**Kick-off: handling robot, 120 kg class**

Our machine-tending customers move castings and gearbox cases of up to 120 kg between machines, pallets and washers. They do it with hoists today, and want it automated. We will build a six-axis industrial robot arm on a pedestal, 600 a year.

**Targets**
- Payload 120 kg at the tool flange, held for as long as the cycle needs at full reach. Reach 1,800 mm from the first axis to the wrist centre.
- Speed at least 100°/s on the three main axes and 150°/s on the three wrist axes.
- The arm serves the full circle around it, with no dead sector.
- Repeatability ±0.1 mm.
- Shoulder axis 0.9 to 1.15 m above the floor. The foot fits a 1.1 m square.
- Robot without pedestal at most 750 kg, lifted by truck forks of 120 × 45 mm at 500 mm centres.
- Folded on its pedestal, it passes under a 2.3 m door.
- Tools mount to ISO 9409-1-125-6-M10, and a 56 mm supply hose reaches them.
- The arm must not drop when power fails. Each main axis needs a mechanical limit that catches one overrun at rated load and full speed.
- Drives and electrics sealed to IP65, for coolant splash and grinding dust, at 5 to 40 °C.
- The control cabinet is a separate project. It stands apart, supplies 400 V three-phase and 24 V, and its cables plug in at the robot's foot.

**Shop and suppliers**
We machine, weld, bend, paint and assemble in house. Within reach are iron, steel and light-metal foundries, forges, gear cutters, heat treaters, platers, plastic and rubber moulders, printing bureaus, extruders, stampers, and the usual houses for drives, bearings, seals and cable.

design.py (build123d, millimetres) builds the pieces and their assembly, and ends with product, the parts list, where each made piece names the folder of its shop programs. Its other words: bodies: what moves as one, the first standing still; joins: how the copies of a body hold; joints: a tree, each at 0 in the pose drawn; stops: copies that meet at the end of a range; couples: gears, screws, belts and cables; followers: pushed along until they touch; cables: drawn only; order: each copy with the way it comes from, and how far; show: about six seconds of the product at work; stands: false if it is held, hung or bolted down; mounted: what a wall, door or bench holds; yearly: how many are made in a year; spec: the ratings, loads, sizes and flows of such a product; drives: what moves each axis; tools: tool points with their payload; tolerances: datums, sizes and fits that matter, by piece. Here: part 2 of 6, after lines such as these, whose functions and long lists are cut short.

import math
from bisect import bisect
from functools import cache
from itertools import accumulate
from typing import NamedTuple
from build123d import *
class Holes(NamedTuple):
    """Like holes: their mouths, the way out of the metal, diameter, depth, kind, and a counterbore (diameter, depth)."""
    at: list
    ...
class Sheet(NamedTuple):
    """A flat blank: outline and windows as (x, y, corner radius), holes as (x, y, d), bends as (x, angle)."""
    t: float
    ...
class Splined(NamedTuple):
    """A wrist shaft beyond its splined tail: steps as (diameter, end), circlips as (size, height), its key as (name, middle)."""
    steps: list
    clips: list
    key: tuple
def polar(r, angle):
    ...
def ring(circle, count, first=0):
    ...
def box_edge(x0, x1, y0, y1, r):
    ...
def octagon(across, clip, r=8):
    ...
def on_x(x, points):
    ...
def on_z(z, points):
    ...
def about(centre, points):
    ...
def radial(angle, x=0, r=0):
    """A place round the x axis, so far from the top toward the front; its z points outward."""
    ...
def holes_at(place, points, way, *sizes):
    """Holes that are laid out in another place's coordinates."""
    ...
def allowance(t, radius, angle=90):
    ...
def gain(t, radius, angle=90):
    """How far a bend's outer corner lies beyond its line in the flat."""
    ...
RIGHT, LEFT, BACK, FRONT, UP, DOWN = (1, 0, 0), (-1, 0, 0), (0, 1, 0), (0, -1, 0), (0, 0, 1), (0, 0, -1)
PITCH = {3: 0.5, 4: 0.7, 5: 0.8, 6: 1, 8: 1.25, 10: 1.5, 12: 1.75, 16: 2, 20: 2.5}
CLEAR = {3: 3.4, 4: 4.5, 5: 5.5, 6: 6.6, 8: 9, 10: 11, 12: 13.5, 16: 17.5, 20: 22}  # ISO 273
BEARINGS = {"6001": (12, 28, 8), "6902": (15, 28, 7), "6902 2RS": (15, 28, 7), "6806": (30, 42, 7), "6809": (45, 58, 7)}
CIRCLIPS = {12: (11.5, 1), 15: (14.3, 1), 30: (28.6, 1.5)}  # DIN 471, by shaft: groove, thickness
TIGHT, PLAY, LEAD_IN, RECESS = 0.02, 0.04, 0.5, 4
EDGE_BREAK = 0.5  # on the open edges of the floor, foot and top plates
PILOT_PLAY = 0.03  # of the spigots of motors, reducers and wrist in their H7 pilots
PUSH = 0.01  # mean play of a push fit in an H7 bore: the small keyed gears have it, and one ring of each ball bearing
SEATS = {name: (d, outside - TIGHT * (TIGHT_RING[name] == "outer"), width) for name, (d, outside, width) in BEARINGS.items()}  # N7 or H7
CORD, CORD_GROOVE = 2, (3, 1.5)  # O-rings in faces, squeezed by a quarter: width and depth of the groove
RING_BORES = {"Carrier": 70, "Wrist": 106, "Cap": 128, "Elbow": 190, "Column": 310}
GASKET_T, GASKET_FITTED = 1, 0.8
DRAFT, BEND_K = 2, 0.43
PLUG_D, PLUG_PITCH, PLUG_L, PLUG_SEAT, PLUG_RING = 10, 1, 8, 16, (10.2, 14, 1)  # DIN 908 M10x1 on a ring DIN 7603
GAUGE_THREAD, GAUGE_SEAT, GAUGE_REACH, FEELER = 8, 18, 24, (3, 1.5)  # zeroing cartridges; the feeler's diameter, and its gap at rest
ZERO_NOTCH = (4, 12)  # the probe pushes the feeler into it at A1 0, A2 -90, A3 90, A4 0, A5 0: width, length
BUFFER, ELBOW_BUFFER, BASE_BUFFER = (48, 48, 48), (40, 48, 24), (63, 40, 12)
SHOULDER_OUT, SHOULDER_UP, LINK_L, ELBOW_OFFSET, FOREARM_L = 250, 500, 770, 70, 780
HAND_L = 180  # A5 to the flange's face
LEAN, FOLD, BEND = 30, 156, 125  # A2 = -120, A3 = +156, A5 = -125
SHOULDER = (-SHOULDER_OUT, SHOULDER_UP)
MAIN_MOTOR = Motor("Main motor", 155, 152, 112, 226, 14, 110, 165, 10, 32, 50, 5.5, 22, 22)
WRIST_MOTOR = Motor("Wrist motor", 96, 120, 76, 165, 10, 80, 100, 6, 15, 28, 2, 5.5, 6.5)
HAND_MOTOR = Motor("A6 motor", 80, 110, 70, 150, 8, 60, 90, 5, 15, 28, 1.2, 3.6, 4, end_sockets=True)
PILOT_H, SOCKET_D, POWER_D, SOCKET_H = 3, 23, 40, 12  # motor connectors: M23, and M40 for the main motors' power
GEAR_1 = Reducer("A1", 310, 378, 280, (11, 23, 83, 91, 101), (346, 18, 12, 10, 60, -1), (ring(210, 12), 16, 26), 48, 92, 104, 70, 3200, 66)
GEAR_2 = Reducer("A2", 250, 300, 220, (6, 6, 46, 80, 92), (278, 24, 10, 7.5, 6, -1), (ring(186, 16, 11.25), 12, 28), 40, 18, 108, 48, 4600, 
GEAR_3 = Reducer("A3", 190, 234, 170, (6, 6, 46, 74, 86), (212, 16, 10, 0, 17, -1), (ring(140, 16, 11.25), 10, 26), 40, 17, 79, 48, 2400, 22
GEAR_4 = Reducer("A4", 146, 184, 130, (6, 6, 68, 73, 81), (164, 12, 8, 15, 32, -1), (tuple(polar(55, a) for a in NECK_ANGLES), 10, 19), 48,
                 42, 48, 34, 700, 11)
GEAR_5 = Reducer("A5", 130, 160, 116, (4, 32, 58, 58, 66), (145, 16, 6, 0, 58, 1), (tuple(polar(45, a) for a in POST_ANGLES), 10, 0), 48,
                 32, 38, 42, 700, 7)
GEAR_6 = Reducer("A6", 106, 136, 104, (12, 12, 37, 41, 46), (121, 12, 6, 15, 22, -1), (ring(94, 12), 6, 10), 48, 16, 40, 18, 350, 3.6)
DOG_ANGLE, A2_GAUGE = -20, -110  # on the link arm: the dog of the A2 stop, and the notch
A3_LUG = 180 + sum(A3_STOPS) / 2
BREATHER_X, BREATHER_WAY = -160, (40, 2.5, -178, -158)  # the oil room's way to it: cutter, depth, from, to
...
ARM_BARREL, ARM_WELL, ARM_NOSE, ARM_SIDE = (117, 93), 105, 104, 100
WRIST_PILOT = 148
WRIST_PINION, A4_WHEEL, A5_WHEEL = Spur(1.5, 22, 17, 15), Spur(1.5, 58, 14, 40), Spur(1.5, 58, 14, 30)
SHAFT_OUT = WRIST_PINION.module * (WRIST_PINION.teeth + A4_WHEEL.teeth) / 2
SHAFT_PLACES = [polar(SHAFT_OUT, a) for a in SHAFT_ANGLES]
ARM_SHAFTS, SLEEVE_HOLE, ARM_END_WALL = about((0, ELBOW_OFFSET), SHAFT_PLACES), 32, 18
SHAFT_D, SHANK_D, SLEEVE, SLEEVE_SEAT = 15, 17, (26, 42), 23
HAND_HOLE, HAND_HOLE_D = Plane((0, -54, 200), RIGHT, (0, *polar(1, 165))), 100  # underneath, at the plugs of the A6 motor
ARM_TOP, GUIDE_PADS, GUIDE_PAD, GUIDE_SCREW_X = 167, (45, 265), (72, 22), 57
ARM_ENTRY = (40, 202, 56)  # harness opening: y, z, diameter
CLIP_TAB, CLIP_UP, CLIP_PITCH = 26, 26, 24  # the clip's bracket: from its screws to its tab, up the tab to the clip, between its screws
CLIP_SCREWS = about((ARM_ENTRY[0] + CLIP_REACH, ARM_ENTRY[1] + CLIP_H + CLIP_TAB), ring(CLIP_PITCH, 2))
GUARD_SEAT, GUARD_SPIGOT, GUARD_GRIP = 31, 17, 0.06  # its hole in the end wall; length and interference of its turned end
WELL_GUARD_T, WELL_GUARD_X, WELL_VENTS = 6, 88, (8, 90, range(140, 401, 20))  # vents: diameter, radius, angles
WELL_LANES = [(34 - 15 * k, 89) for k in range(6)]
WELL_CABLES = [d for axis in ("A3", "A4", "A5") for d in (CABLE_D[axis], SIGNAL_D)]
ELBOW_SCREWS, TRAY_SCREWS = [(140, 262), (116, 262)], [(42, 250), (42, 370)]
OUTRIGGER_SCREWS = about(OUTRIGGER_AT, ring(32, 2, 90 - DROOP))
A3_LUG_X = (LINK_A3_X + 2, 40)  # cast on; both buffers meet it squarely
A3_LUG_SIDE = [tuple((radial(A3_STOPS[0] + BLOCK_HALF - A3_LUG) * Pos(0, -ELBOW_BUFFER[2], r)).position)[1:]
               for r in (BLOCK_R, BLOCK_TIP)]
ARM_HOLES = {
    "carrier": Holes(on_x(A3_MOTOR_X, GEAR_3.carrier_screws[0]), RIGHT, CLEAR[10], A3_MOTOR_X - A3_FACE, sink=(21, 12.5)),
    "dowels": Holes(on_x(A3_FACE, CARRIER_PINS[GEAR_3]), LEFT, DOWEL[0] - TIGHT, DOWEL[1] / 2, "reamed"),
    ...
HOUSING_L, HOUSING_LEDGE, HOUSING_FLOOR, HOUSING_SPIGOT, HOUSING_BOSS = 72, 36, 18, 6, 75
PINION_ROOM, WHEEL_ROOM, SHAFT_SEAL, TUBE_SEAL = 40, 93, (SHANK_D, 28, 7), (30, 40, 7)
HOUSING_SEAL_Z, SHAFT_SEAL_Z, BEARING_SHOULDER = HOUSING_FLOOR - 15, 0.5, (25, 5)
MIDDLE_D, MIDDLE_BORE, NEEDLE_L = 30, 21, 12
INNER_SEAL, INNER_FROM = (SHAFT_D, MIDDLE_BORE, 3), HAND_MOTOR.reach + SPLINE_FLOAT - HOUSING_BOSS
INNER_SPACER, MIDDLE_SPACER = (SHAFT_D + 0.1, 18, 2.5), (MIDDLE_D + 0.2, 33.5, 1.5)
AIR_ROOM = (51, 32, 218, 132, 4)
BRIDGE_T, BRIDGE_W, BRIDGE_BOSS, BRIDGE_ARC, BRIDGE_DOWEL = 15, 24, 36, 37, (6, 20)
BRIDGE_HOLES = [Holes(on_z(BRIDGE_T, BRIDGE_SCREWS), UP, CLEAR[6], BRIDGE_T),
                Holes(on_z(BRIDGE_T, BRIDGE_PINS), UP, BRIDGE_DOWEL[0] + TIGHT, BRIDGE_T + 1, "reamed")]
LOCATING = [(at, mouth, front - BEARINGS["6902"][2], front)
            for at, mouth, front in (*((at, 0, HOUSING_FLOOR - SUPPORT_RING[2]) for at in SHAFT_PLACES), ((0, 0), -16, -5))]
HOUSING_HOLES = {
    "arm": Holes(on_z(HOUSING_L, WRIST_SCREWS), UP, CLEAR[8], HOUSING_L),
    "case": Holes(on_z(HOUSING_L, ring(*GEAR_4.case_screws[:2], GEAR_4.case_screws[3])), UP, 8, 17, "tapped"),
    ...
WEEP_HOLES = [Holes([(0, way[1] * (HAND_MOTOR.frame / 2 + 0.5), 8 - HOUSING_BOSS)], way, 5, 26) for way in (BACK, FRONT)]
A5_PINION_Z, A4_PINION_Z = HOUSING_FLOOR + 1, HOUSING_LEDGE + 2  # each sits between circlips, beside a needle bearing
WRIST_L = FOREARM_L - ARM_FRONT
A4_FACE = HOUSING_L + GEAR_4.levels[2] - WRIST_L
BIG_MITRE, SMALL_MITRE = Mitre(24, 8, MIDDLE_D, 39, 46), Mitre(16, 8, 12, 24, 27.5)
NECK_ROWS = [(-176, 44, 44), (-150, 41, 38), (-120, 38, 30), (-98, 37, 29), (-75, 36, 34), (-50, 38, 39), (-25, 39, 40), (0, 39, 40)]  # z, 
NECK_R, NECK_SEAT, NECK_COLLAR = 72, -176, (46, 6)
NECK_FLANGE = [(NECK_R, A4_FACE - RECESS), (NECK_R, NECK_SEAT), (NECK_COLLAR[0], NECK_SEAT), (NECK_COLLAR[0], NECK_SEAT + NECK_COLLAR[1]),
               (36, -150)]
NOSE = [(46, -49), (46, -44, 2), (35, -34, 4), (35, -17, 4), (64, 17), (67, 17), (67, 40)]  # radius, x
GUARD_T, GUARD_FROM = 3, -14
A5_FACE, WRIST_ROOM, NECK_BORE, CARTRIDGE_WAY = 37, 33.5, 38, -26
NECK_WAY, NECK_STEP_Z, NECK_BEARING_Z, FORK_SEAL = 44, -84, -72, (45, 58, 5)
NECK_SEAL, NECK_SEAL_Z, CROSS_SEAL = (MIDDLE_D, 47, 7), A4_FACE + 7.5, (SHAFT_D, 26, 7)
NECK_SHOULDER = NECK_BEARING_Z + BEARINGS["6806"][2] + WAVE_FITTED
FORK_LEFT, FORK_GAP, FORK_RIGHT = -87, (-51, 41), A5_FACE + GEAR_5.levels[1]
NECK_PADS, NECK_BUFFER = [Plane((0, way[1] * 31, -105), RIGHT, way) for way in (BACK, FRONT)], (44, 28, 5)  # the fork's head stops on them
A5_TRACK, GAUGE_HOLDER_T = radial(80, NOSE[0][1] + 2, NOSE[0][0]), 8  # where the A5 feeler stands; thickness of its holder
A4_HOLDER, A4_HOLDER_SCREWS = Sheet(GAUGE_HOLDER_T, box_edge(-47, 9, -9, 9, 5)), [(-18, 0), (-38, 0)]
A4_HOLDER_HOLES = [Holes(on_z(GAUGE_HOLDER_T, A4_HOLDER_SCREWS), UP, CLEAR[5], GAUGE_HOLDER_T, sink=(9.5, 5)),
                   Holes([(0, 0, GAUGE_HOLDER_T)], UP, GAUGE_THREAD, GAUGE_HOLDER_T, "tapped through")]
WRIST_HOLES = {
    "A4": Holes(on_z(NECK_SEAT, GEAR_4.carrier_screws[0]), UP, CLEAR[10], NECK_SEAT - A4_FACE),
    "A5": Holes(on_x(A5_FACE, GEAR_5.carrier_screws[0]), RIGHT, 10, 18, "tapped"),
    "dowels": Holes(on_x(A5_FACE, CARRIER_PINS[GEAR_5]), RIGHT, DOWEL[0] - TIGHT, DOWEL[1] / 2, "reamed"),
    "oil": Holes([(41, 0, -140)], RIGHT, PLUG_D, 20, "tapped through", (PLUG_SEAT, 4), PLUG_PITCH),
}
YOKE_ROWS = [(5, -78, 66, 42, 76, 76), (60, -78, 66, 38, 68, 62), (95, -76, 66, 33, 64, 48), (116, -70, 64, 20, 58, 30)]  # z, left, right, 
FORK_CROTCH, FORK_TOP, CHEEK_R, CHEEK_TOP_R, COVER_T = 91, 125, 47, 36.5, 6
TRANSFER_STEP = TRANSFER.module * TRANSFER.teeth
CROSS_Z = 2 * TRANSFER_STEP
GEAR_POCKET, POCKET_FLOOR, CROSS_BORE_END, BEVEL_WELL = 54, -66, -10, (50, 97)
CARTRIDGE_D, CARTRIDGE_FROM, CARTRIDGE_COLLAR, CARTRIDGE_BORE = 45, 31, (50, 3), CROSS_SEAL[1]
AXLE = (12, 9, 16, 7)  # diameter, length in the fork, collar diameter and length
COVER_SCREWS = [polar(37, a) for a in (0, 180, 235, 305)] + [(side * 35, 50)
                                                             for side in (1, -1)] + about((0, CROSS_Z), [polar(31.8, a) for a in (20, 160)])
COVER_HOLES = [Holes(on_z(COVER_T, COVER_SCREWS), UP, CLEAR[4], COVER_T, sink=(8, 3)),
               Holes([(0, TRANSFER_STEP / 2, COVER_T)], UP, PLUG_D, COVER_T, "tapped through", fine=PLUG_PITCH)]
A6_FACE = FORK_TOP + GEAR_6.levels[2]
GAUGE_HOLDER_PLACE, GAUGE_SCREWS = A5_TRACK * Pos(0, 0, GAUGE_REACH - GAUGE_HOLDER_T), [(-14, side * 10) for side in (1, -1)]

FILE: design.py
GAUGE_HOLDER = Sheet(GAUGE_HOLDER_T, [(-23, -19, 8), (-5, -19, 8), (7.5, -7, 6), (7.5, 7, 6), (-5, 19, 8), (-23, 19, 8)])
GAUGE_HOLDER_HOLES = [Holes(on_z(GAUGE_HOLDER_T, GAUGE_SCREWS), UP, 8.4, GAUGE_HOLDER_T),
                      Holes([(0, 0, GAUGE_HOLDER_T)], UP, GAUGE_THREAD, GAUGE_HOLDER_T, "tapped through")]
GAUGE_PAD, HEAD_PORT = Plane(GAUGE_HOLDER_PLACE * Pos(-15, 0, 0)), (GEAR_6.flange / 2, 0, 108)
FORK_HOLES = {
    "A5": Holes(on_x(FORK_RIGHT, ring(*GEAR_5.case_screws[:2])), RIGHT, 6, FORK_RIGHT - FORK_GAP[1], "tapped through"),
    "A6": Holes(on_z(FORK_TOP, ring(*GEAR_6.case_screws[:2], GEAR_6.case_screws[3])), UP, 6, 12, "tapped"),
    "cover": Holes(on_x(FORK_LEFT, COVER_SCREWS), LEFT, 4, 9, "tapped"),
    "axle": Holes([(POCKET_FLOOR, 0, TRANSFER_STEP)], LEFT, AXLE[0], AXLE[1] + 0.5, "reamed"),
    "gauge": holes_at(GAUGE_HOLDER_PLACE, GAUGE_SCREWS, UP, 8, 14, "tapped"),
    "oil": Holes([HEAD_PORT], RIGHT, PLUG_D, 12, "tapped", (PLUG_SEAT, 2), PLUG_PITCH),
    "oil way": Holes([HEAD_PORT], RIGHT, 6, HEAD_PORT[0] - BEVEL_WELL[0] / 2),
    "spare": Holes([(-54, -52, 102), (54, -56, 102)], FRONT, 6, 22, "tapped", (10, 13)),  # on spot faces
}
DOME_H, DOME_WALL, DOME_RIM, DOME_ROOM = 35, 6, 10, 62
DOME_HOLES = [Holes(on_z(DOME_H - 10, ring(*GEAR_5.case_screws[:2])), UP, CLEAR[6], DOME_H - 10, sink=(12.5, DOME_H - 15)),
              Holes([(0, 0, DOME_H)], UP, PLUG_D, DOME_WALL + 2, "tapped through", fine=PLUG_PITCH)]
FLANGE_D, FLANGE_SKIRT, FLANGE_T, FLANGE_CIRCLE, FLANGE_RECESS = 142, 9, HAND_L - A6_FACE, 125, (80, 8)  # threads, pin hole and recess of ISO 9409-1-125-6-M10
FLANGE_RIM = 160  # of the same standard, for tools to centre on; the holder ring sits behind it, on the smaller diameter
FLANGE_HOLE, FLANGE_CAP_T = 40, 7  # shut by a sealing cap
FLANGE_MARK = 1.5  # a line in the skirt; at the zero of A6 it stands over another in the reducer's case
FACE_RINGS = {  # by piece: the O-ring, the middle of the face that has its groove, and the way out of the metal
    "Column": [("Column", (0, 0, COLUMN_Z), DOWN), ("Cap", (0, A1_MOTOR_Y, COLUMN_SEAT), UP), ("Carrier", (A2_FACE, *SHOULDER), LEFT)],
    "Link arm": [("Elbow", (LINK_A3_X, 0, LINK_L), RIGHT)], "Forearm": [("Carrier", (A3_FACE, 0, 0), LEFT)],
    "Wrist body": [("Carrier", (0, 0, A4_FACE), DOWN), ("Wrist", (A5_FACE, 0, 0), RIGHT)], "Swing fork": [("Wrist", (0, 0, FORK_TOP), UP)],
    "Dome": [("Cap", (0, 0, 0), DOWN)], "Tool flange": [("Carrier", (0, 0, 0), DOWN)]}
FLANGE_HOLES = [Holes(on_z(FLANGE_T, GEAR_6.carrier_screws[0]), UP, CLEAR[6], FLANGE_T, sink=(11, 10)),
                Holes(on_z(FLANGE_T, ring(FLANGE_CIRCLE, 6)), UP, 10, 16, "tapped"),
                Holes([(0, FLANGE_CIRCLE / 2, FLANGE_T)], UP, 10, 12, "reamed")]
# The mesh of each driving bevel is set from the measured wrist: by grinding the large one's spacer, and by choosing the two shims of the small one
SPACER_Z, BEVEL_SHIM, BEVEL_SEAT = NECK_BEARING_Z + BEARINGS["6806"][2], (SMALL_MITRE.shaft + 0.1, 18, 0.5), 14.2
BEVEL_SPACER = (*MIDDLE_SPACER[:2], -BIG_MITRE.back - SPACER_Z)
MIDDLE_L = WRIST_L - SMALL_MITRE.back - 2.5
MIDDLE_KEYS = (A5_PINION_Z + 2 + A5_WHEEL.width / 2, WRIST_L - 38)
MIDDLE_SPACERS = (HOUSING_FLOOR, WRIST_L + NECK_BEARING_Z - MIDDLE_SPACER[2])
MIDDLE_CLIPS = (MIDDLE_SPACERS[0] + MIDDLE_SPACER[2], MIDDLE_SPACERS[1] - CIRCLIPS[MIDDLE_D][1])
INNER_SHOULDER = WRIST_L - SMALL_MITRE.back - BEVEL_SHIM[2] - INNER_FROM
INNER_CLIPS = [z - INNER_FROM for z in (LOCATING[2][2] - INNER_SPACER[2] - CIRCLIPS[SHAFT_D][1], LOCATING[2][3])]
BEVEL_CLIPS = (INNER_SHOULDER + BEVEL_SEAT + 2 * BEVEL_SHIM[2], A6_FACE - CROSS_Z - SMALL_MITRE.back + BEVEL_SEAT)  # on the inner shaft, and on the A6 input
INNER_SHAFT = Splined([(SHAFT_D, INNER_SHOULDER), (SMALL_MITRE.shaft - PUSH, BEVEL_CLIPS[0] + 2.8)],
                      [*((SHAFT_D, z) for z in INNER_CLIPS), (SMALL_MITRE.shaft, BEVEL_CLIPS[0])], ("Bevel key", INNER_SHOULDER + 7.5))

# ---- Tool supply
HOLDER_OD, HOLDER_T, HOLDER_Z, HOLDER_EAR, HOLDER_SLIT = 156, 18, 153, (96, 14), 4
ROD_D, ROD_L, ROD_FROM, ROD_LAP, ROD_FLAT, ROD_SCREWS = 22, 185, 98, 46, 4, (12, 32)  # its flat lies on the ring's tongue
HOLDER_TONGUE = (ROD_FROM + ROD_LAP - 2, ROD_FLAT + 20)  # its end and its back
ROD_HOLES = Holes([(0, -ROD_D / 2, z) for z in ROD_SCREWS], FRONT, CLEAR[6], ROD_D, sink=(11, 6))
HOLDER_HOLES = [Holes([(ROD_FROM + z, ROD_FLAT, HOLDER_T / 2) for z in ROD_SCREWS], FRONT, 6, HOLDER_TONGUE[1] - ROD_FLAT, "tapped through"),
                Holes([(HOLDER_EAR[1], 9 - HOLDER_EAR[0], HOLDER_T / 2)], RIGHT, CLEAR[6], HOLDER_EAR[1] - HOLDER_SLIT / 2),
                Holes([(-HOLDER_EAR[1], 9 - HOLDER_EAR[0], HOLDER_T / 2)], LEFT, 6, HOLDER_EAR[1] - HOLDER_SLIT / 2, "tapped through")]
SWIVEL_AT, SWIVEL_DROP = (220, -50), 75
GUIDE_L, GUIDE_R, GUIDE_H, GUIDE_FOOT, GUIDE_PLATE_T = 325, 46, 56, 10, 4
GUIDE_PLATE = Sheet(GUIDE_PLATE_T, box_edge(-70, 70, -375, 55, 10), [(x, -z, CLEAR[6]) for x, _, z in ARM_HOLES["guide"].at])
GUIDE_Y, HOSE_FROM, HOSE_BEND, WEAR_D, WEAR_W = ARM_TOP + GUIDE_PLATE_T + GUIDE_H, 200, 300, 78, 30
JACKET_D, JACKET_BORE = 61, 57  # the outer hose that carries the wear rings
TOOL_HOSE_RUN = [((32, 205, 405), (0.5, -0.4, 0.9)), ((73, 181, 470), (0.55, -0.4, 0.85)), ((110, 148, 530), (0.45, -0.45, 0.75)),
                 ((152, 82, 618), (0.3, -0.5, 0.7))]  # its wear rings, on the forearm
TAB = 30  # from a bracket's screws to the outside of its bend
TAB_LINE, TAB_0 = TAB - BRACKET_GAIN, TAB - 2 * BRACKET_GAIN
ELBOW_TAB, ELBOW_RISE = 86, 22  # so far forward that A3 meets its buffer before the bracket meets the link arm
ELBOW_CLAMPS, ELBOW_CLAMP_Y = (95, 122), ELBOW_RISE + 7
ELBOW_FACE = [(-14, -24, 10), (32, -24, 10), (81, 12, 6), (81, -47, 6), (136, -47, 6), (136, 59, 6), (86, 59, 20), (32, 24, 10), (-30, 24, 10)]
ELBOW_BRACKET = Sheet(BRACKET_T, [(-14, 24, 6), (-14, -24, 6), (12, -24, 10),
                                  *((ELBOW_TAB - 2 * BRACKET_GAIN + u, ELBOW_RISE + v, r) for u, v, r in ELBOW_FACE)],
                      [(0, side * 12, CLEAR[8]) for side in (1, -1)], bends=[(ELBOW_TAB - BRACKET_GAIN, 90)], radius=BRACKET_R)
ELBOW_HOLES = [Holes([(ELBOW_TAB, ELBOW_CLAMP_Y + side * CLAMP_EARS, z) for z in ELBOW_CLAMPS for side in (1, -1)], RIGHT, 6, BRACKET_T,
                     "tapped through")]
GRIP_UP = 41  # the harness bracket on the column
HARNESS_BRACKET = Sheet(BRACKET_T, box_edge(-14, TAB_0 + GRIP_UP + 13, -CLAMP_EARS - 9, CLAMP_EARS + 9, 6),
                        [(*at, CLEAR[8]) for at in GRIP_SCREWS], bends=[(TAB_LINE, 90)], radius=BRACKET_R)
HARNESS_HOLES = [Holes([(TAB, side * CLAMP_EARS, GRIP_UP) for side in (1, -1)], RIGHT, 6, BRACKET_T, "tapped through")]
CLIP_BRACKET = Sheet(BRACKET_T, box_edge(-12, CLIP_TAB - 2 * BRACKET_GAIN + CLIP_UP + 12, -23, 23, 6), [],
                     bends=[(CLIP_TAB - BRACKET_GAIN, 90)], radius=BRACKET_R)
CLIP_HOLES = [Holes([(CLIP_TAB, 0, CLIP_UP)], RIGHT, 8, BRACKET_T, "tapped through"),
              Holes(on_z(0, ring(CLIP_PITCH, 2, 90)), DOWN, CLEAR[8], BRACKET_T)]
TRAY = Sheet(BRACKET_T, [(-14, -115, 6), (TAB_0 + 30, -115, 10), (TAB_0 + 78, -50, 10), (TAB_0 + 78, 115, 8), (-14, 115, 6)],
             [(0, side * 60, CLEAR[8]) for side in (1, -1)], bends=[(TAB_LINE, 90)], radius=BRACKET_R)
OUTRIGGER_BEND, OUTRIGGER_L, OUTRIGGER_CLAMP = 60, 156, 104
OUTRIGGER_GAIN = gain(BRACKET_T, BRACKET_R, OUTRIGGER_BEND)
OUTRIGGER = Sheet(BRACKET_T, box_edge(-14, TAB - 2 * OUTRIGGER_GAIN + OUTRIGGER_L, -28, 28, 6),
                  [(0, side * 16, CLEAR[8]) for side in (1, -1)],
                  bends=[(TAB - OUTRIGGER_GAIN, OUTRIGGER_BEND)], radius=BRACKET_R)
OUTRIGGER_SEAT = Pos(TAB, 0, 0) * Rot(0, -OUTRIGGER_BEND, 0) * Pos(OUTRIGGER_CLAMP, 0, BRACKET_T)
OUTRIGGER_HOLES = [Holes([tuple((OUTRIGGER_SEAT * Pos(side * CLAMP_EARS, 0, 0)).position) for side in (1, -1)],
                         tuple(Plane(OUTRIGGER_SEAT).z_dir), 6, BRACKET_T, "tapped through")]


# ---- Sketches and features that the pieces share

def outline(points):
    """A face from corners (x, y) or (x, y, radius)."""
    spots, runs = [Vector(*p[:2]) for p in points], []
    for k, p in enumerate(points):
        here = spots[k]
        if len(p) < 3 or not p[2]:
            runs.append([here])
            continue
        a, b = (spots[k - 1] - here).normalized(), (spots[(k + 1) % len(spots)] - here).normalized()
        half = math.acos(a.dot(b)) / 2
        runs.append([here + a * (p[2] / math.tan(half)), here + (a + b).normalized() * (p[2] / math.sin(half) - p[2]),
                     here + b * (p[2] / math.tan(half))])
    edges = []
    for run, following in zip(runs, runs[1:] + runs[:1]):
        edges += [Edge.make_three_point_arc(*run)] if len(run) == 3 else []
        edges.append(Edge.make_line(run[-1], following[0]))
    return Face(Wire(edges))


def across(y=0, z=0):
    """The plane whose normal is the line along x through (y, z)."""
    return Plane((0, y, z), (0, 1, 0), (1, 0, 0))


def upright(x=0, y=0):
    return Plane((x, y, 0), (1, 0, 0), (0, 0, 1))


def spin(profile, plane=Plane.XY, mode=Mode.ADD):
    """Revolves a closed profile of (radius, height) about the plane's normal."""
    revolve(plane.location * Plane.XZ.location * outline(profile), Axis(plane.origin, plane.z_dir), mode=mode)


def solid_of(side, plane=Plane.XY, mode=Mode.ADD):
    """Revolves a side line, filled in to the axis."""
    spin([(0, side[0][1]), *side, (0, side[-1][1])], plane, mode)


def rod(d, z0, z1, plane=Plane.XY, mode=Mode.ADD):
    extrude(Face(Wire.make_circle(d / 2, plane.offset(z0))), z1 - z0, dir=plane.z_dir, mode=mode)


def bore(d, mouth, floor, plane=Plane.XY, lead=LEAD_IN):
    """Cuts a seat with a lead-in chamfer at its mouth."""
    inward = math.copysign(lead, floor - mouth)
    solid_of([*([(d / 2 + lead, mouth)] if lead else []), (d / 2, mouth + inward), (d / 2, floor)], plane, Mode.SUBTRACT)


def pilot(d, mouth, floor, plane=Plane.XY, sealed=False):
    """Cuts the seat that centres a motor, a reducer or the wrist; a sealed one begins below an O-ring."""
    bore(d, mouth, floor, plane)
    if sealed:
        bore(d, mouth + math.copysign(CORD_GROOVE[1], floor - mouth), floor, plane)


def ring_grooves(piece):
    width, depth = CORD_GROOVE
    for name, at, way in FACE_RINGS[piece]:
        r = (RING_BORES[name] + CORD) / 2
        spin(box_edge(r - width / 2, r + width / 2, -depth, 0, 0), Plane(at, z_dir=way), Mode.SUBTRACT)


def pad(plane, half_x, half_y, depth, spread=0.12):
    """An oval cast pad whose face is the plane, spreading toward its root."""
    loft([Face(Wire([Edge.make_ellipse(half_x + spread * down, half_y + spread * down, plane.offset(-down))])) for down in (0, depth)])


def block(plane, length, width, corner, depth, stock=0):
    """An oblong cast block whose face is the plane, with draft toward its root."""
    grown = lambda by: outline(box_edge(-length / 2 - by, length / 2 + by, -width / 2 - by, width / 2 + by, corner + by))
    loft([plane.offset(-down) * grown(down * math.tan(math.radians(DRAFT))) for down in (-stock, depth)], ruled=True)


def drill(*sets):
    """Cuts sets of holes. Threads are plain at their major diameter, with the tap drill running on below."""
    tools = []
    for holes in sets:
        r, (sink_d, sink), pitch = holes.d / 2, holes.sink, holes.fine or PITCH.get(holes.d, 0)
        side = [(sink_d / 2, 0), (sink_d / 2, -sink)] if sink else []
        side += [(r, -sink), (r, -holes.depth - ("through" in holes.kind))]
        if holes.kind == "tapped":
            side += [(r - pitch / 2, -holes.depth), (r - pitch / 2, -holes.depth - 2 * pitch)]
        if "shoulder" in holes.kind:  # the cone that the drill's point leaves
            side += [(r / 2, -holes.depth - 0.3 * r)]
        tool = Solid.revolve(Plane.XZ * outline([(0, 0), *side, (0, side[-1][1])]), 360, Axis.Z)
        tools += [Plane(at, z_dir=holes.way) * tool for at in holes.at]
    add(tools, mode=Mode.SUBTRACT)


def eased(rows, count):
    """Rows at even steps, on curves that pass through the given ones without overshoot."""
    steps = [math.hypot(b[0] - a[0], max(abs(v - u) for u, v in zip(a[1:], b[1:]))) for a, b in zip(rows, rows[1:])]
    rates = [[(v - u) / h for u, v in zip(a, b)] for a, b, h in zip(rows, rows[1:], steps)]
    slopes = [rates[0], *([2 * p * q / (p + q) if p * q > 0 else 0 for p, q in zip(a, b)] for a, b in zip(rates, rates[1:])), rates[-1]]
    starts, out = [0, *accumulate(steps)], []
    for i in range(count):
        s = i * starts[-1] / (count - 1)
        k = min(bisect(starts, s), len(steps)) - 1
        t, h = (s - starts[k]) / steps[k], steps[k]
        out.append([(1 + 2 * t) * (1 - t) ** 2 * a + t * (1 - t) ** 2 * h * p + t * t * (3 - 2 * t) * b + t * t * (t - 1) * h * q
                    for a, b, p, q in zip(rows[k], rows[k + 1], slopes[k], slopes[k + 1])])
    return out


def sections(shape, rows, count=14):
    return [Pos(0, 0, z) * shape(*sizes) for z, *sizes in eased(rows, count)]


def oval(half, y0, y1, n, draft=0):
    """A section between an ellipse (n = 2) and a rectangle; both halves lean in from x = 0 by the draft."""
    lean, edges = half * math.tan(math.radians(draft)), []
    for side in (1, -1):
        turns = [k * math.pi / 400 for k in range(401)]
        out = [abs(math.sin(t)) ** (2 / n) if 0 < k < 400 else 0 for k, t in enumerate(turns)]
        fine = [Vector(side * half * w, (y0 + y1) / 2 - side * ((y1 - y0) / 2 - lean * w) * math.copysign(abs(math.cos(t)) ** (2 / n),
            math.cos(t))) for t, w in zip(turns, out)]
        run = [0, *accumulate((b - a).length for a, b in zip(fine, fine[1:]))]
        spots = [(bisect(run, run[-1] * k / 12) - 1, run[-1] * k / 12) for k in range(1, 12)]
        points = [fine[0], *(fine[i] + (fine[i + 1] - fine[i]) * ((s - run[i]) / (run[i + 1] - run[i])) for i, s in spots), fine[-1]]
        ways = [Vector(way * side * half, side * lean).normalized() * (run[-1] / 12) for way in (1, -1)]
        edges.append(Edge.make_spline(points, ways, parameters=list(range(13)), scale=False))
    return Face(Wire(edges))


def drafted_oval(half, y0, y1, n):
    return oval(half, y0, y1, n, 1.5)


def ellipse(half_x, half_y):
    return oval(half_x, -half_y, half_y, 2)


def link_section(outer, inner, half):
    """Crowned on the outer side, with a crease and a bevel toward the inner side."""
    side = [(inner - 2, 0.55 * half, 0.2 * half), (inner - LINK_CREASE * min(half / 95, 1), half, 0.13 * half),
            (outer + 0.12 * half, 0.86 * half, 0.26 * half)]
    return outline([(inner, 0), *side, (outer, 0), *((x, -y, r) for x, y, r in reversed(side))])


def blank(sheet):
    with BuildSketch() as flat:
        add(outline(sheet.edge))
        for window in sheet.windows:
            add(outline(window), mode=Mode.SUBTRACT)
        for x, y, d in sheet.holes:
            with Locations((x, y)):
                Circle(d / 2, mode=Mode.SUBTRACT)
    return flat.sketch.face()


def folded(sheet, holes=()):
    """The blank, bent outward from its middle one flange after the other, then drilled."""
    flat, far = blank(sheet), 2000
    strip = lambda a, b: flat.intersect(outline(box_edge(min(a, b), max(a, b), -far, far, 0))).faces()
    with BuildPart() as part:
        if not sheet.bends:
            extrude(flat, sheet.t, dir=UP)
        for side in (1, -1) if sheet.bends else ():
            place, start = Location(), 0
            for line, angle in sorted((b for b in sheet.bends if b[0] * side > 0), key=lambda b: abs(b[0])) + [(side * far, 0)]:
                half = side * allowance(sheet.t, sheet.radius, angle) / 2
                extrude([place * face for face in strip(start, line - half)], sheet.t, dir=Plane(place).z_dir)
                if angle:
                    span = strip(line - half, line + half)[0].bounding_box()
                    pivot = place * Pos(line - half, 0, sheet.t + sheet.radius)
                    edge = Plane.YZ * outline(box_edge(span.min.Y, span.max.Y, -sheet.t - sheet.radius, -sheet.radius, 0))
                    revolve(pivot * edge, Axis(pivot.position, Plane(pivot).y_dir * -side), angle)
                    place, start = pivot * Rot(0, -side * angle, 0) * Pos(-line - half, 0, -sheet.t - sheet.radius), line + half
        if holes:
            drill(*holes)
    return part.part


# ---- Floor plate, pedestal and sheet parts

def lying_plate(sheet, holes):
    with BuildPart() as plate:
        extrude(blank(sheet), sheet.t, dir=UP)
        chamfer(plate.faces().sort_by(Axis.Z)[-1].outer_wire().edges(), EDGE_BREAK)
        drill(*holes)
    return plate.part


def make_floor_plate():
    return lying_plate(FLOOR_PLATE, FLOOR_HOLES)


def make_foot_plate():
    return lying_plate(FOOT_PLATE, FOOT_HOLES)


def make_top_plate():
    with BuildPart() as plate:
        extrude(blank(TOP_PLATE), TOP_BLANK_T, dir=UP)
        spin(box_edge(TOP_ISLAND / 2, TOP_W, TOP_T, TOP_BLANK_T, 0), mode=Mode.SUBTRACT)
        chamfer([edge for face in plate.faces().sort_by(SortBy.AREA)[-2:] for edge in face.outer_wire().edges()], EDGE_BREAK)
        drill(TOP_CLAMPING, *TOP_HOLES)
    return plate.part


def make_trunk_half():
    return folded(TRUNK_HALF)


def make_gusset():
    return folded(GUSSET)


def make_side_gusset():
    return folded(SIDE_GUSSET)


def make_fork_pocket():
    return folded(FORK_POCKET)


def make_connector_panel():
    return folded(PANEL, PANEL_HOLES)


def make_box_bracket():
    return folded(BOX_BRACKET)


def make_box_lid():
    return folded(BOX_LID)


def make_lid_gasket():
    return folded(LID_GASKET)


def make_keeper():
    return folded(KEEPER)


def make_harness_bracket():
    return folded(HARNESS_BRACKET, HARNESS_HOLES)


def make_clip_bracket():
    return folded(CLIP_BRACKET, CLIP_HOLES)


def make_gauge_holder():
    return folded(GAUGE_HOLDER, GAUGE_HOLDER_HOLES)


def make_a4_gauge_holder():
    return folded(A4_HOLDER, A4_HOLDER_HOLES)


def make_guide_plate():
    return folded(GUIDE_PLATE)


def make_elbow_bracket():
    return folded(ELBOW_BRACKET, ELBOW_HOLES)


def make_valve_tray():
    return folded(TRAY)


def make_outrigger():
    return folded(OUTRIGGER, OUTRIGGER_HOLES)


# ---- Castings: each has its skin, the room inside it, and its machined seats

@cache
def base_skin():
    with BuildPart() as skin:
        extrude(outline(BASE_FOOT), BASE_FOOT_T, taper=DRAFT)
        fillet(skin.edges().group_by(Axis.Z)[-1], 4)
        loft(sections(oval, BASE_ROWS, 16))
        (high, low), (half, depth, crest) = (Vector(r, 0, z) for r, z in BASE_RIB_CREST), BASE_RIB
        with BuildPart(mode=Mode.PRIVATE) as rib:
            extrude(Plane(high, BACK, low - high) * outline([(-half, -depth), (half, -depth), (0, 0, crest)]), (low - high).length,
                    dir=low - high)
            split(bisect_by=Plane.XY.offset(BASE_FOOT_T / 2))
        add([Rot(0, 0, a) * rib.part for a in BASE_RIBS])
        with BuildPart() as duct:
            extrude(outline(box_edge(-DUCT_W / 2, DUCT_W / 2, DUCT_FROM, DUCT_TO + 6, 10)), DUCT_H, taper=1.5)
            fillet(duct.edges().group_by(Axis.Z)[-1], 5)
        for at in POCKET_PADS:
            block(Plane((*at, POCKET_Z)), *POCKET_PAD, 10, POCKET_Z - BASE_FOOT_T + 4)
        for y, length, width, corner, root in DRAG_BLOCKS:
            block(Plane((0, y, V_RING_Z)), length, width, corner, V_RING_Z - root)
        thick, wide, above = GAUGE_POST
        top = A1_TRACK * Plane((above, 0, GAUGE_REACH - thick / 2 - 0.7), UP, RIGHT).location
        block(Plane(top), thick, wide, 4, top.position.Z - BASE_FOOT_T + 4)
    return skin.part

@cache
def base_room():
    with BuildPart() as room:
        loft(sections(oval, BASE_ROOM_ROWS, 10))
        below, half = BASE_ROOM_ROWS[0][0], DUCT_W / 2 - DUCT_WALL
        extrude(Pos(0, 0, below) * outline(box_edge(-half, half, 0, DUCT_TO - DUCT_WALL, 16)), DUCT_H - DUCT_WALL - below, taper=DRAFT)
        with BuildSketch(Plane.XZ.offset(-DUCT_TO)):
            with Locations((0, PANEL_Z)):
                RectangleRounded(*PANEL_WINDOW, 12)
        extrude(amount=1.5 * DUCT_WALL, both=True)
        with BuildPart(mode=Mode.SUBTRACT):
            block(BASE_GRIP, *GRIP_PAD, 6, 8)
    return room.part


def make_base():
    with BuildPart() as base:
        add(base_skin())
        add(base_room(), mode=Mode.SUBTRACT)
        with BuildSketch(Plane.XZ.offset(-DUCT_TO)):
            Rectangle(DUCT_W + 10, 3 * DUCT_H)
        extrude(amount=-10, mode=Mode.SUBTRACT)
        r, (width, depth) = GEAR_1.carrier_screws[0][0][0], DECK_SEAT
        spin(box_edge(r - width / 2, r + width / 2, DECK_Z - 1, DECK_Z + depth, 0), mode=Mode.SUBTRACT)
        spin(box_edge(V_RING_SEAT / 2, V_RING_OD / 2, V_RING_Z, BASE_H + 1, 0), mode=Mode.SUBTRACT)
        pilot(GEAR_1.output, BASE_H, A1_FACE)
        bore(TUBE_COLLAR[0], A1_FACE, A1_FACE - TUBE_COLLAR[1])
        bore(TUBE_D, A1_FACE - TUBE_COLLAR[1], DECK_Z - 1)
        with BuildSketch(Plane((0, DRAG_Y, DRAG_FLOOR))):
            RectangleRounded(*DRAG_SLOT[:2], DRAG_CORNER)
        extrude(amount=DRAG_SLOT[2], mode=Mode.SUBTRACT)
        drill(*BASE_HOLES.values())
    return base.part


@cache
def column_skin():
    axis, slope = across(*SHOULDER), math.tan(math.radians(DRAFT))
    with BuildPart() as skin:
        loft(sections(drafted_oval, SKIRT_ROWS))
        split(bisect_by=Plane.YZ.offset(COLUMN_FACE))
        split(bisect_by=BOWL_RIM.offset(-2), keep=Keep.BOTTOM)
        with BuildPart() as barrel:
            solid_of([(BARREL_R, COLUMN_FACE), (BARREL_R - 200 * slope, COLUMN_FACE + 200)], axis)
            split(bisect_by=BOWL_RIM, keep=Keep.BOTTOM)
            fillet(barrel.faces().sort_by(Axis.X)[-1].edges(), 12)
        drum_r, drum_x = COLUMN_DRUM
        solid_of([(COLUMN_NOSE, A2_FACE - RECESS), (COLUMN_NOSE + 1, drum_x), (drum_r, drum_x), (drum_r + 1.5, COLUMN_FACE)], axis)
        solid_of([(GEAR_1.flange / 2, COLUMN_Z), (GEAR_1.flange / 2, COLUMN_RIM, 10), (120, COLUMN_ROOF - 3, 40), (55, COLUMN_ROOF)])  # water runs off the seal
        seat = MAIN_MOTOR.frame / 2 + 4
        loft([Pos(0, A1_MOTOR_Y, z) * drafted_oval(half, -seat, back, 5)
              for z, half, back in ((COLUMN_Z + 8, seat - 20, 40), (COLUMN_RIM, seat, seat), (COLUMN_SEAT, seat, seat))], ruled=True)
        block(Plane((BOX_PAD[0] + BOX_LEDGE[0] / 2 - 14, BOX_PAD[1], COLUMN_SEAT)), *BOX_LEDGE, 12, COLUMN_SEAT - COLUMN_RIM + 4)
        block(Plane((*GRIP_LEDGE[:2], COLUMN_SEAT)), *GRIP_LEDGE[2:], 8, COLUMN_SEAT - COLUMN_RIM - 10)
        with BuildPart():
            for angle, side in zip(A2_STOPS, (1, -1)):
                place = Pos(0, *SHOULDER) * radial(angle, COLUMN_FACE) * Plane.YZ.location
                lug = place * outline([(side * v, *rest) for v, *rest in A2_LUG[::-side]])
                for x in A2_LUG_X:
                    extrude(lug, x - COLUMN_FACE, taper=1.5)
            solid_of([(DOG_R - 1, A2_LUG_X[0] - 1), (DOG_R - 2, drum_x + 1)], axis, Mode.SUBTRACT)
        wide, thick, x = GAUGE_FINGER
        block(Plane(Pos(0, *SHOULDER) * radial(A2_GAUGE, x, GEAR_2.flange / 2 + GAUGE_REACH - thick / 2 - 0.7) * Rot(0, -90, 0)),
              thick, wide, 4, drum_x - x - 3)
        angle, z, length, width = RIM_PAD
        rim = Plane((0, 0, z), (*polar(1, angle + 90), 0), (*polar(1, angle), 0)).offset(GEAR_1.flange / 2)
        loft([rim.offset(out) * outline(box_edge(-length / 2 - grow, length / 2 + 12 * grow, -width / 2 - grow, width / 2 + grow, 3))
              for out, grow in ((4, 0), (-10, 2))], ruled=True)
        pad(Plane(LEVEL_PORT, RIGHT, FRONT), 10, 10, 26)
    return skin.part


def column_bowl():
    with BuildPart() as bowl:
        solid_of([(BOWL_R - 4, A2_MOTOR_X, 5), (BOWL_R, 70), (BOWL_R, 180), (BOWL_R - 2, 220)], across(*SHOULDER))
    return bowl.part


@cache
def column_room():
    with BuildPart() as room:
        solid_of([*COLUMN_ROOM, (TUBE_D / 2 + 3, COLUMN_ROOM[-1][1]), (TUBE_D / 2 + 3, COLUMN_ROOF), (A1_SEAL[1] / 2 + 7, COLUMN_ROOF),
                  (A1_SEAL[1] / 2 + 7, COLUMN_SEAT + 100)])
        loft([Pos(COLUMN_HOLLOW_X, 0, 0) * face for face in sections(oval, COLUMN_HOLLOW_ROWS, 9)])
    return room.part


def make_column():
    axis, motor = across(*SHOULDER), upright(0, A1_MOTOR_Y)
    with BuildPart() as column:
        add(column_skin())
        add([column_bowl(), column_room()], mode=Mode.SUBTRACT)
        pilot(GEAR_1.body, COLUMN_Z, A1_FACE + GEAR_1.levels[4] + 2, sealed=True)
        bore(A1_SEAL[1], COLUMN_ROOF, COLUMN_ROOM[-1][1])  # the seal is pressed in flush with the roof
        pilot(MAIN_MOTOR.pilot, COLUMN_SEAT, COLUMN_SEAT - RECESS, motor)
        bore(PINION_BORE, COLUMN_SEAT - RECESS, A1_GEAR_Z - 7, motor)
        pilot(GEAR_2.output, A2_FACE - RECESS, A2_FACE, axis)
        bore(INPUT_SEAL[1], A2_FACE, A2_FACE + INPUT_SEAL[2], axis)
        pilot(MAIN_MOTOR.pilot, A2_MOTOR_X, A2_MOTOR_X - RECESS, axis)
        rod(INPUT_HOLE, A2_FACE, A2_MOTOR_X, axis, Mode.SUBTRACT)
        with BuildSketch(axis.offset(COLUMN_GROOVE[1])):
            with BuildLine(mode=Mode.PRIVATE) as way:
                CenterArc((0, 0), COLUMN_GROOVE[0] + GROOVE_CUTTER / 2, 90 + GROOVE_ARC[0], GROOVE_ARC[1] - GROOVE_ARC[0])
            SlotArc(way.edge(), GROOVE_CUTTER)
        extrude(amount=COLUMN_FACE - COLUMN_GROOVE[1], mode=Mode.SUBTRACT)
        ring_grooves("Column")
        drill(*COLUMN_HOLES.values())
    return column.part


def clip_boss(mode):
    r, height = CLIP_BOSS
    solid_of([(r + 1, -height), (r, 0)], LINK_CLIP, mode)


@cache
def link_skin():
    with BuildPart() as skin:
        loft(sections(link_section, LINK_ROWS, 36))
        clip_boss(Mode.ADD)
        solid_of([(GEAR_2.flange / 2, LINK_A2_X), (GEAR_2.flange / 2, LINK_A2_BACK, 8)], across())
        solid_of([(GEAR_3.flange / 2 + 1, LINK_A3_X), (GEAR_3.flange / 2 + 1, LINK_A3_BACK, 16), (60, LINK_A3_BACK - 12)],
                 across(0, LINK_L))
        for x, z in LINK_PADS:
            pad(Plane((x, 0, z), BACK, LEFT), *LINK_PAD, 22)
        for x, z in LINK_BOSSES:
            solid_of([(17, x + 18), (13, x + 1, 4), (1, x)], across(0, z))
        ribs, half_l, half_w, r = LINK_LUG
        for x in ribs:
            pad(Plane(Rot(LEAN, 0, 0) * Plane((x, -r, 0), UP, FRONT).location), half_l, half_w, 14)
        extrude(across().offset(LINK_A2_X) * outline(DOG_PAD), 56, dir=LEFT)
        loft([across(0, LINK_L).offset(LINK_A3_X - back) * outline([[share * v for v in corner] for corner in BLOCK_PAD])
              for back, share in ((0, 1), (34, 1), (62, 0.68))], ruled=True)
    return skin.part


@cache
def link_room():
    """The harness runs through it, from the mouth at the shoulder to the opening at the elbow."""
    rows = [(z, outer + LINK_WALL, min(inner, LINK_ROWS[8][2]) - LINK_WALL, half - LINK_WALL)
            for z, outer, inner, half in eased(LINK_ROWS, 60) if LINK_ROOM[0] < z < LINK_ROOM[1]]
    with BuildPart() as room:
        loft(sections(link_section, rows, 18))
        solid_of([(GEAR_3.flange / 2, LINK_A3_X), (GEAR_3.flange / 2, A3_FACE - GEAR_3.levels[4] - END_PLAY - 14, 10)], across(0, LINK_L),
                 Mode.SUBTRACT)
        extrude(Plane.XZ * outline(LINK_MOUTH), GEAR_2.flange / 2 + 15, both=True)
        rod(LINK_EXIT[1], -330, -230, across(0, LINK_EXIT[0]))
        block(*DOG_POCKET)
        with BuildSketch(across(0, LINK_WEB[0])):
            SlotOverall(*LINK_WEB[1:], rotation=90)
        extrude(amount=LINK_ROWS[3][1], mode=Mode.SUBTRACT)
        clip_boss(Mode.SUBTRACT)
    return room.part


def make_link_arm():
    with BuildPart() as link:
        add(link_skin())
        add(link_room(), mode=Mode.SUBTRACT)
        pilot(GEAR_2.body, LINK_A2_X, A2_FACE - GEAR_2.levels[4] - END_PLAY, across())
        pilot(GEAR_3.body, LINK_A3_X, A3_FACE - GEAR_3.levels[4] - END_PLAY, across(0, LINK_L), sealed=True)
        cutter, depth, x0, x1 = BREATHER_WAY
        rod(cutter, x0, x1, across(*about((0, LINK_L), [polar((GEAR_3.body - cutter) / 2 + depth, 90 + LEAN)])[0]), Mode.SUBTRACT)
        ring_grooves("Link arm")
        drill(*LINK_HOLES.values())
    return link.part


@cache
def forearm_skin():
    r, half = ARM_BARREL
    with BuildPart() as skin:
        loft(sections(drafted_oval, ARM_ROWS, 20))
        split(bisect_by=Plane.XY.offset(ARM_BACK))
        split(bisect_by=Plane.XY.offset(ARM_FRONT), keep=Keep.BOTTOM)
        solid_of([(ARM_NOSE, A3_FACE - RECESS), (ARM_NOSE + 0.6, -half - 5), (r - 2, -half - 5, 4), (r + 1, 0), (r - 2, half + 5, 4)],
                 across())
        for z in GUIDE_PADS:
            pad(Plane((0, ARM_TOP, z), RIGHT, BACK), *GUIDE_PAD, 30)
        for way, places in ((LEFT, ELBOW_SCREWS + CLIP_SCREWS), (RIGHT, TRAY_SCREWS + OUTRIGGER_SCREWS)):
            for y, z in places:
                pad(Plane((way[0] * ARM_SIDE, y, z), BACK, way), 13, 13, 44)
        (root, low), (tip, high) = A3_LUG_SIDE
        grown = lambda by: [(root + by + 6, ARM_WELL - 2), (root + by, low - 3, 8), (tip + by, high + by, 3 + by)]
        with BuildPart():
            loft([radial(A3_LUG, x) * Plane.YZ.location * outline(grown(by) + [(-v, *rest) for v, *rest in reversed(grown(by))])
                  for x, by in ((A3_LUG_X[0], 0), (0, 3.2), (A3_LUG_X[1], 2))], ruled=True)
            solid_of([(BLOCK_R - 1, A3_LUG_X[0] - 1), (BLOCK_R - 3, -half)], across(), Mode.SUBTRACT)
    return skin.part


@cache
def forearm_room():
    with BuildPart() as room:
        loft(sections(oval, ARM_ROOM_ROWS, 24))
        rod(2 * ARM_WELL + 12, -ARM_SIDE, A3_MOTOR_X, across(), Mode.SUBTRACT)
        solid_of([(ARM_WELL, A3_MOTOR_X), (ARM_WELL, ARM_SIDE), (ARM_WELL - 3, ARM_SIDE + 50)], across())
        solid_of([(ARM_ENTRY[2] / 2 + 1, -60), (ARM_ENTRY[2] / 2 - 2, -ARM_SIDE - 40)], across(*ARM_ENTRY[:2]))
        solid_of([(HAND_HOLE_D / 2, -40), (HAND_HOLE_D / 2, 30), (5, 32)], HAND_HOLE)
    return room.part


def make_forearm():
    with BuildPart() as arm:
        add(forearm_skin())
        add(forearm_room(), mode=Mode.SUBTRACT)
        pilot(GEAR_3.output, A3_FACE - RECESS, A3_FACE, across())
        bore(INPUT_SEAL[1], A3_FACE, A3_FACE + INPUT_SEAL[2], across())
        pilot(MAIN_MOTOR.pilot, A3_MOTOR_X, A3_MOTOR_X - RECESS, across())
        rod(INPUT_HOLE, A3_FACE, A3_MOTOR_X, across(), Mode.SUBTRACT)
        pilot(WRIST_PILOT, ARM_FRONT, ARM_FRONT - HOUSING_SPIGOT - 2, upright(0, ELBOW_OFFSET))
        for at in ARM_SHAFTS:
            bore(WRIST_MOTOR.pilot, ARM_BACK, ARM_BACK + RECESS, upright(*at))
            bore(GUARD_SEAT, ARM_BACK + RECESS, ARM_BACK + RECESS + ARM_END_WALL, upright(*at))
        ring_grooves("Forearm")
        drill(*ARM_HOLES.values())
    return arm.part


@cache
def wrist_skin():
    with BuildPart() as skin:
        loft(sections(ellipse, NECK_ROWS))
        solid_of(NECK_FLANGE)
        solid_of(NOSE, across())
        for plane in NECK_PADS:
            block(plane, NECK_BUFFER[0] + 2, NECK_BUFFER[1] + 2, 4, 16)
    return skin.part


@cache
def wrist_room():
    with BuildPart() as room:
        hub = BIG_MITRE.hub / 2 + 3
        solid_of([(NECK_BORE / 2, A4_FACE - 40), (NECK_BORE / 2, -BIG_MITRE.back - 6), (hub, -BIG_MITRE.back - 2), (hub, -39),
                  (WRIST_ROOM, -32, 3), (WRIST_ROOM, 4, 5), (WRIST_ROOM - 10, 12)])
        solid_of([(24, -30), (27, -16), (WRIST_ROOM + 1, -3, 8), (WRIST_ROOM + 1, A5_FACE + 40)], across())
    return room.part


def make_wrist_body():
    left, (_, outside, width) = NOSE[0][1], SEATS["6809"]
    with BuildPart() as body:
        add(wrist_skin())
        add(wrist_room(), mode=Mode.SUBTRACT)
        pilot(GEAR_4.output, A4_FACE - RECESS, A4_FACE)
        bore(NECK_SEAL[1], A4_FACE, NECK_SEAL_Z + NECK_SEAL[2])
        bore(NECK_WAY, A4_FACE, NECK_STEP_Z)
        bore(SEATS["6806"][1], NECK_STEP_Z, NECK_SHOULDER)
        rod(ZERO_NOTCH[0], A4_FACE - RECESS, A4_FACE - RECESS + ZERO_NOTCH[1], upright(0, NECK_R), Mode.SUBTRACT)
        pilot(GEAR_5.output, NOSE[-1][1], A5_FACE, across())
        bore(outside, left, left + width + FORK_SEAL[2], across())
        rod(outside - 6, left, CARTRIDGE_WAY, across(), Mode.SUBTRACT)
        rod(ZERO_NOTCH[0], left, left + ZERO_NOTCH[1], across(*tuple(A5_TRACK.position)[1:]), Mode.SUBTRACT)
        ring_grooves("Wrist body")
        drill(*WRIST_HOLES.values())
    return body.part


def guard_profile():
    (r0, x0, _), (r1, x1) = NOSE[-4:-2]
    start = r0 + (r1 - r0) * (GUARD_FROM - x0) / (x1 - x0)
    return [(start, GUARD_FROM), (start + GUARD_T, GUARD_FROM), (r1 + GUARD_T, x1 - 1), (r1 + GUARD_T, x1), (r1, x1)]


def make_nose_guard():
    """The rubber half cone on the front of the wrist body."""
    with BuildPart() as guard:
        revolve(outline([(x, r) for r, x in guard_profile()]), Axis.X, 180)
    return guard.part


def cheek_outline():
    """The left cheek and its cover, round the three transfer gears."""
    slant = math.degrees(math.asin((CHEEK_R - CHEEK_TOP_R) / CROSS_Z))
    (x0, y0), (x1, y1) = polar(CHEEK_R, slant), about((0, CROSS_Z), [polar(CHEEK_TOP_R, slant)])[0]
    with BuildSketch() as cheek:
        with BuildLine():
            ThreePointArc((-x0, y0), (0, -CHEEK_R), (x0, y0))
            Line((x0, y0), (x1, y1))
            ThreePointArc((x1, y1), (0, CROSS_Z + CHEEK_TOP_R), (-x1, y1))
            Line((-x1, y1), (-x0, y0))
        make_face()
    return cheek.sketch.face()


@cache
def fork_skin():
    (left, right), head, big = FORK_GAP, GEAR_6.flange / 2, GEAR_5.flange / 2
    with BuildPart() as skin:
        loft(sections(yoke_section, YOKE_ROWS, 10))
        solid_of([(head - 6, FORK_CROTCH + 1), (head, FORK_CROTCH + 10, 8), (head, FORK_TOP)])
        extrude(across().offset(FORK_LEFT) * cheek_outline(), left - FORK_LEFT + 5, dir=RIGHT)
        rod(2 * big, right - 5, FORK_RIGHT, across())
        gap = [Plane.XZ.offset(y) * outline(box_edge(left - grow, right + grow, -2 * big, FORK_CROTCH + grow, 12))
               for y, grow in ((-big - 10, 2), (0, 0), (big + 10, 2))]
        loft(gap, ruled=True, mode=Mode.SUBTRACT)
        solid_of([(CARTRIDGE_D / 2 + 9, left - 5), (CARTRIDGE_D / 2 + 6, CROSS_BORE_END + 2, 12), (2, 26)], across(0, CROSS_Z))
        loft([GAUGE_PAD.offset(-down) * outline(box_edge(-9 - down / 28, 9 + down / 28, -19 - down / 4, 19 + down / 4, 6)) for down in (0, 28)],
             ruled=True)
    return skin.part


def yoke_section(left, right, half_left, half, half_right):
    side = [(right, half_right, 8), (0.45 * right, half, 40), (0.45 * left, half - 3, 40), (left, half_left, 8)]
    return outline([(right + 2, 0), *side, *((x, -y, r) for x, y, r in reversed(side))])


def make_swing_fork():
    with BuildPart() as fork:
        add(fork_skin())
        pilot(GEAR_5.body, FORK_RIGHT, FORK_GAP[1] - 1, across())
        pilot(GEAR_6.body, FORK_TOP, A6_FACE - GEAR_6.levels[4] - 1, sealed=True)
        rod(BEVEL_WELL[0], BEVEL_WELL[1], FORK_TOP, mode=Mode.SUBTRACT)
        with BuildSketch(across(0, TRANSFER_STEP).offset(FORK_LEFT)):
            SlotCenterToCenter(CROSS_Z, GEAR_POCKET, rotation=90)
        extrude(amount=POCKET_FLOOR - FORK_LEFT, mode=Mode.SUBTRACT)
        bore(CARTRIDGE_D, POCKET_FLOOR, FORK_GAP[0] + 1, across())
        bore(CARTRIDGE_D, POCKET_FLOOR, CROSS_BORE_END, across(0, CROSS_Z))
        ring_grooves("Swing fork")
        drill(*FORK_HOLES.values())
    return fork.part


def housing_skin(stock=0):
    r, boss = GEAR_4.flange / 2, HAND_MOTOR.frame
    with BuildPart() as skin:
        solid_of([(r + stock, -stock), (r + stock * 2, HOUSING_L + stock)])
        solid_of([((WRIST_PILOT - PILOT_PLAY) / 2 + stock, -HOUSING_SPIGOT), ((WRIST_PILOT - PILOT_PLAY) / 2 + stock * 1.2, 0)])
        block(Plane((0, 0, -HOUSING_BOSS), RIGHT, DOWN), boss, boss, 8, HOUSING_BOSS - HOUSING_SPIGOT, stock)
    return skin.part


def air_room():
    r, width, first, arc, floor = AIR_ROOM
    with BuildPart() as room:
        with BuildSketch(Plane.XY.offset(HOUSING_LEDGE + RECESS)):
            with BuildLine(mode=Mode.PRIVATE) as way:
                CenterArc((0, 0), r, first, arc)
            SlotArc(way.edge(), width)
        extrude(amount=HOUSING_LEDGE + RECESS - floor, dir=DOWN, taper=DRAFT)
    return room.part


def make_wrist_housing():
    with BuildPart() as housing:
        add(housing_skin())
        add(air_room(), mode=Mode.SUBTRACT)
        pilot(GEAR_4.body, HOUSING_L, HOUSING_LEDGE)
        rod(WHEEL_ROOM, HOUSING_FLOOR, HOUSING_LEDGE, mode=Mode.SUBTRACT)
        for at, floor in zip(SHAFT_PLACES, (HOUSING_LEDGE, HOUSING_FLOOR)):
            rod(PINION_ROOM, floor, HOUSING_L, upright(*at), Mode.SUBTRACT)
        bore(MIDDLE_BORE - TIGHT, HOUSING_LEDGE, HOUSING_FLOOR, upright(*SHAFT_PLACES[0]))
        bore(SEATS["6806"][1], HOUSING_FLOOR, HOUSING_FLOOR - SEATS["6806"][2])
        rod(TUBE_SEAL[1], HOUSING_SEAL_Z, HOUSING_FLOOR, mode=Mode.SUBTRACT)
        rod(MIDDLE_D + 2, -1, HOUSING_FLOOR, mode=Mode.SUBTRACT)
        for at, mouth, back, front in LOCATING:
            rod(SLEEVE_HOLE, -HOUSING_BOSS, mouth, upright(*at), Mode.SUBTRACT)
            bore(SEATS["6902"][1], mouth, front, upright(*at))
            rod(*bore_clip_groove(back), upright(*at), Mode.SUBTRACT)
            rod(BEARING_SHOULDER[0], front, front + BEARING_SHOULDER[1], upright(*at), Mode.SUBTRACT)
        bore(HAND_MOTOR.pilot, -HOUSING_BOSS, RECESS - HOUSING_BOSS)
        drill(*HOUSING_HOLES.values(), *WEEP_HOLES)
    return housing.part


def bridge_outline():
    with BuildSketch() as plan:
        with Locations((SHAFT_OUT, 0)):
            Circle(BRIDGE_BOSS / 2)
        Circle(WHEEL_ROOM / 2, mode=Mode.SUBTRACT)
        with BuildLine(mode=Mode.PRIVATE) as way:
            CenterArc((0, 0), (WHEEL_ROOM + BRIDGE_W) / 2, -BRIDGE_ARC, 2 * BRIDGE_ARC)
        SlotArc(way.edge(), BRIDGE_W)
        fillet([v for v in plan.vertices() if v.X > SHAFT_OUT and abs(v.Y) > 1], 10)
    return plan.sketch.face()


def make_pinion_bridge():
    axis = upright(SHAFT_OUT)
    with BuildPart() as bridge:
        extrude(bridge_outline(), BRIDGE_T, dir=UP)
        rod(PINION_ROOM, NEEDLE_L, BRIDGE_T, axis, Mode.SUBTRACT)
        bore(MIDDLE_BORE - TIGHT, NEEDLE_L, 0, axis)
        drill(*BRIDGE_HOLES)
    return bridge.part


def dome_shell():
    r = GEAR_5.flange / 2
    with BuildPart() as shell:
        solid_of([(r, 0), (r, DOME_RIM - 3, 4), (r - 30, DOME_H - 8, 80), (20, DOME_H, 40)])
        solid_of([(DOME_ROOM, 0), (DOME_ROOM - 0.5, DOME_RIM + 2, 3), (DOME_ROOM - 16, DOME_H - 9 - DOME_WALL, 30),
                  (16, DOME_H - DOME_WALL - 2, 20)], mode=Mode.SUBTRACT)
    return shell.part


def make_dome():
    with BuildPart() as dome:
        add(dome_shell())
        ring_grooves("Dome")
        drill(*DOME_HOLES)
    return dome.part


def make_side_cover():
    with BuildPart() as cover:
        extrude(cheek_outline(), COVER_T, dir=UP)
        drill(*COVER_HOLES)
    return cover.part


def make_cover_gasket():
    with BuildPart() as gasket:
        with BuildSketch():
            add(cheek_outline())
            with Locations((0, TRANSFER_STEP)):
                SlotCenterToCenter(CROSS_Z, GEAR_POCKET - 2, rotation=90, mode=Mode.SUBTRACT)
            with Locations(*COVER_SCREWS):
                Circle(CLEAR[4] / 2, mode=Mode.SUBTRACT)
        extrude(amount=GASKET_T)
    return gasket.part


def make_well_guard():
    """It shuts the well round the A3 motor, where the connecting shafts pass, and holds the cables that leave there."""
    vent, vent_r, angles = WELL_VENTS
    with BuildPart() as guard:
        with BuildSketch():
            Circle(ARM_WELL + 2)
            add(outline(octagon(MAIN_MOTOR.cap, 17, 6)), mode=Mode.SUBTRACT)
            with Locations((0, MAIN_MOTOR.cap / 2)):
                RectangleRounded(0.4 * MAIN_MOTOR.cap + SOCKET_D + 4, 2 * SOCKET_H - 4, 3, mode=Mode.SUBTRACT)
            with Locations(*(polar(vent_r, a) for a in angles)):
                Circle(vent / 2, mode=Mode.SUBTRACT)
            for (y, z), d in zip(WELL_LANES, WELL_CABLES):
                SlotCenterPoint((y, ARM_WELL), (y, z), d, mode=Mode.SUBTRACT)
        extrude(amount=WELL_GUARD_T)
    return guard.part

def box_shell():
    length, width, height = BOX
    with BuildPart() as box:
        extrude(Pos(0, 0, height) * outline(box_edge(-length / 2, length / 2, -width / 2, width / 2, BOX_R)), height, dir=DOWN, taper=1.2)
        split(bisect_by=Plane.XY)
        extrude(Pos(0, 0, height) * outline(BOX_ROOM), height - BOX_FLOOR, dir=DOWN, taper=DRAFT, mode=Mode.SUBTRACT)
        for at in BOARD_SCREWS:
            solid_of([(6, BOX_FLOOR - 1), (4, BOARD_Z)], upright(*at))
        for at in BOX_SCREWS:
            solid_of([(BOX_BOSS[0] / 2, BOX_FLOOR - 1), (BOX_BOSS[0] / 2 - 1.5, BOX_BOSS[1], 2)], upright(*at))
    return box.part


def make_resolver_box():
    with BuildPart() as box:
        add(box_shell())
        drill(*BOX_HOLES, PORT_HOLES)
    return box.part


def make_resolver_board():
    with BuildPart() as board:
        with BuildSketch():
            Rectangle(*BOARD[:2])
            with Locations(*BOARD_SCREWS):
                Circle(1.6, mode=Mode.SUBTRACT)
        extrude(amount=BOARD[2])
    return board.part


def make_stop_block():
    with BuildPart() as block:
        extrude(outline(BLOCK_EDGE), BLOCK_H, dir=UP)
        drill(*STOP_HOLES)
    return block.part


def horn_outline():
    return outline(box_edge(-DRAG_HORN[0] / 2, DRAG_HORN[0] / 2, -DRAG_STOP[1] / 2, DRAG_HORN[1] - DRAG_STOP[1] / 2, 2))


def make_drag_stop():
    with BuildPart() as stop:
        with BuildSketch():
            RectangleRounded(*DRAG_STOP[:2], 3)
        extrude(amount=DRAG_STOP[2])
        extrude(horn_outline(), DRAG_HORN[2], dir=UP)
    return stop.part


def dog_outline():
    side = [(0, -DOG_FOOT[1] / 2, 3), (DOG_FOOT[0], -DOG_FOOT[1] / 2, 3), (DOG_FOOT[0], -DOG_NOSE / 2, 8.5), (DOG_L, -DOG_NOSE / 2, 3)]
    return outline(side + [(x, -y, r) for x, y, r in reversed(side)])


def make_stop_dog():
    with BuildPart() as dog:
        extrude(dog_outline(), BUFFER[1])
        drill(*DOG_HOLES)
    return dog.part
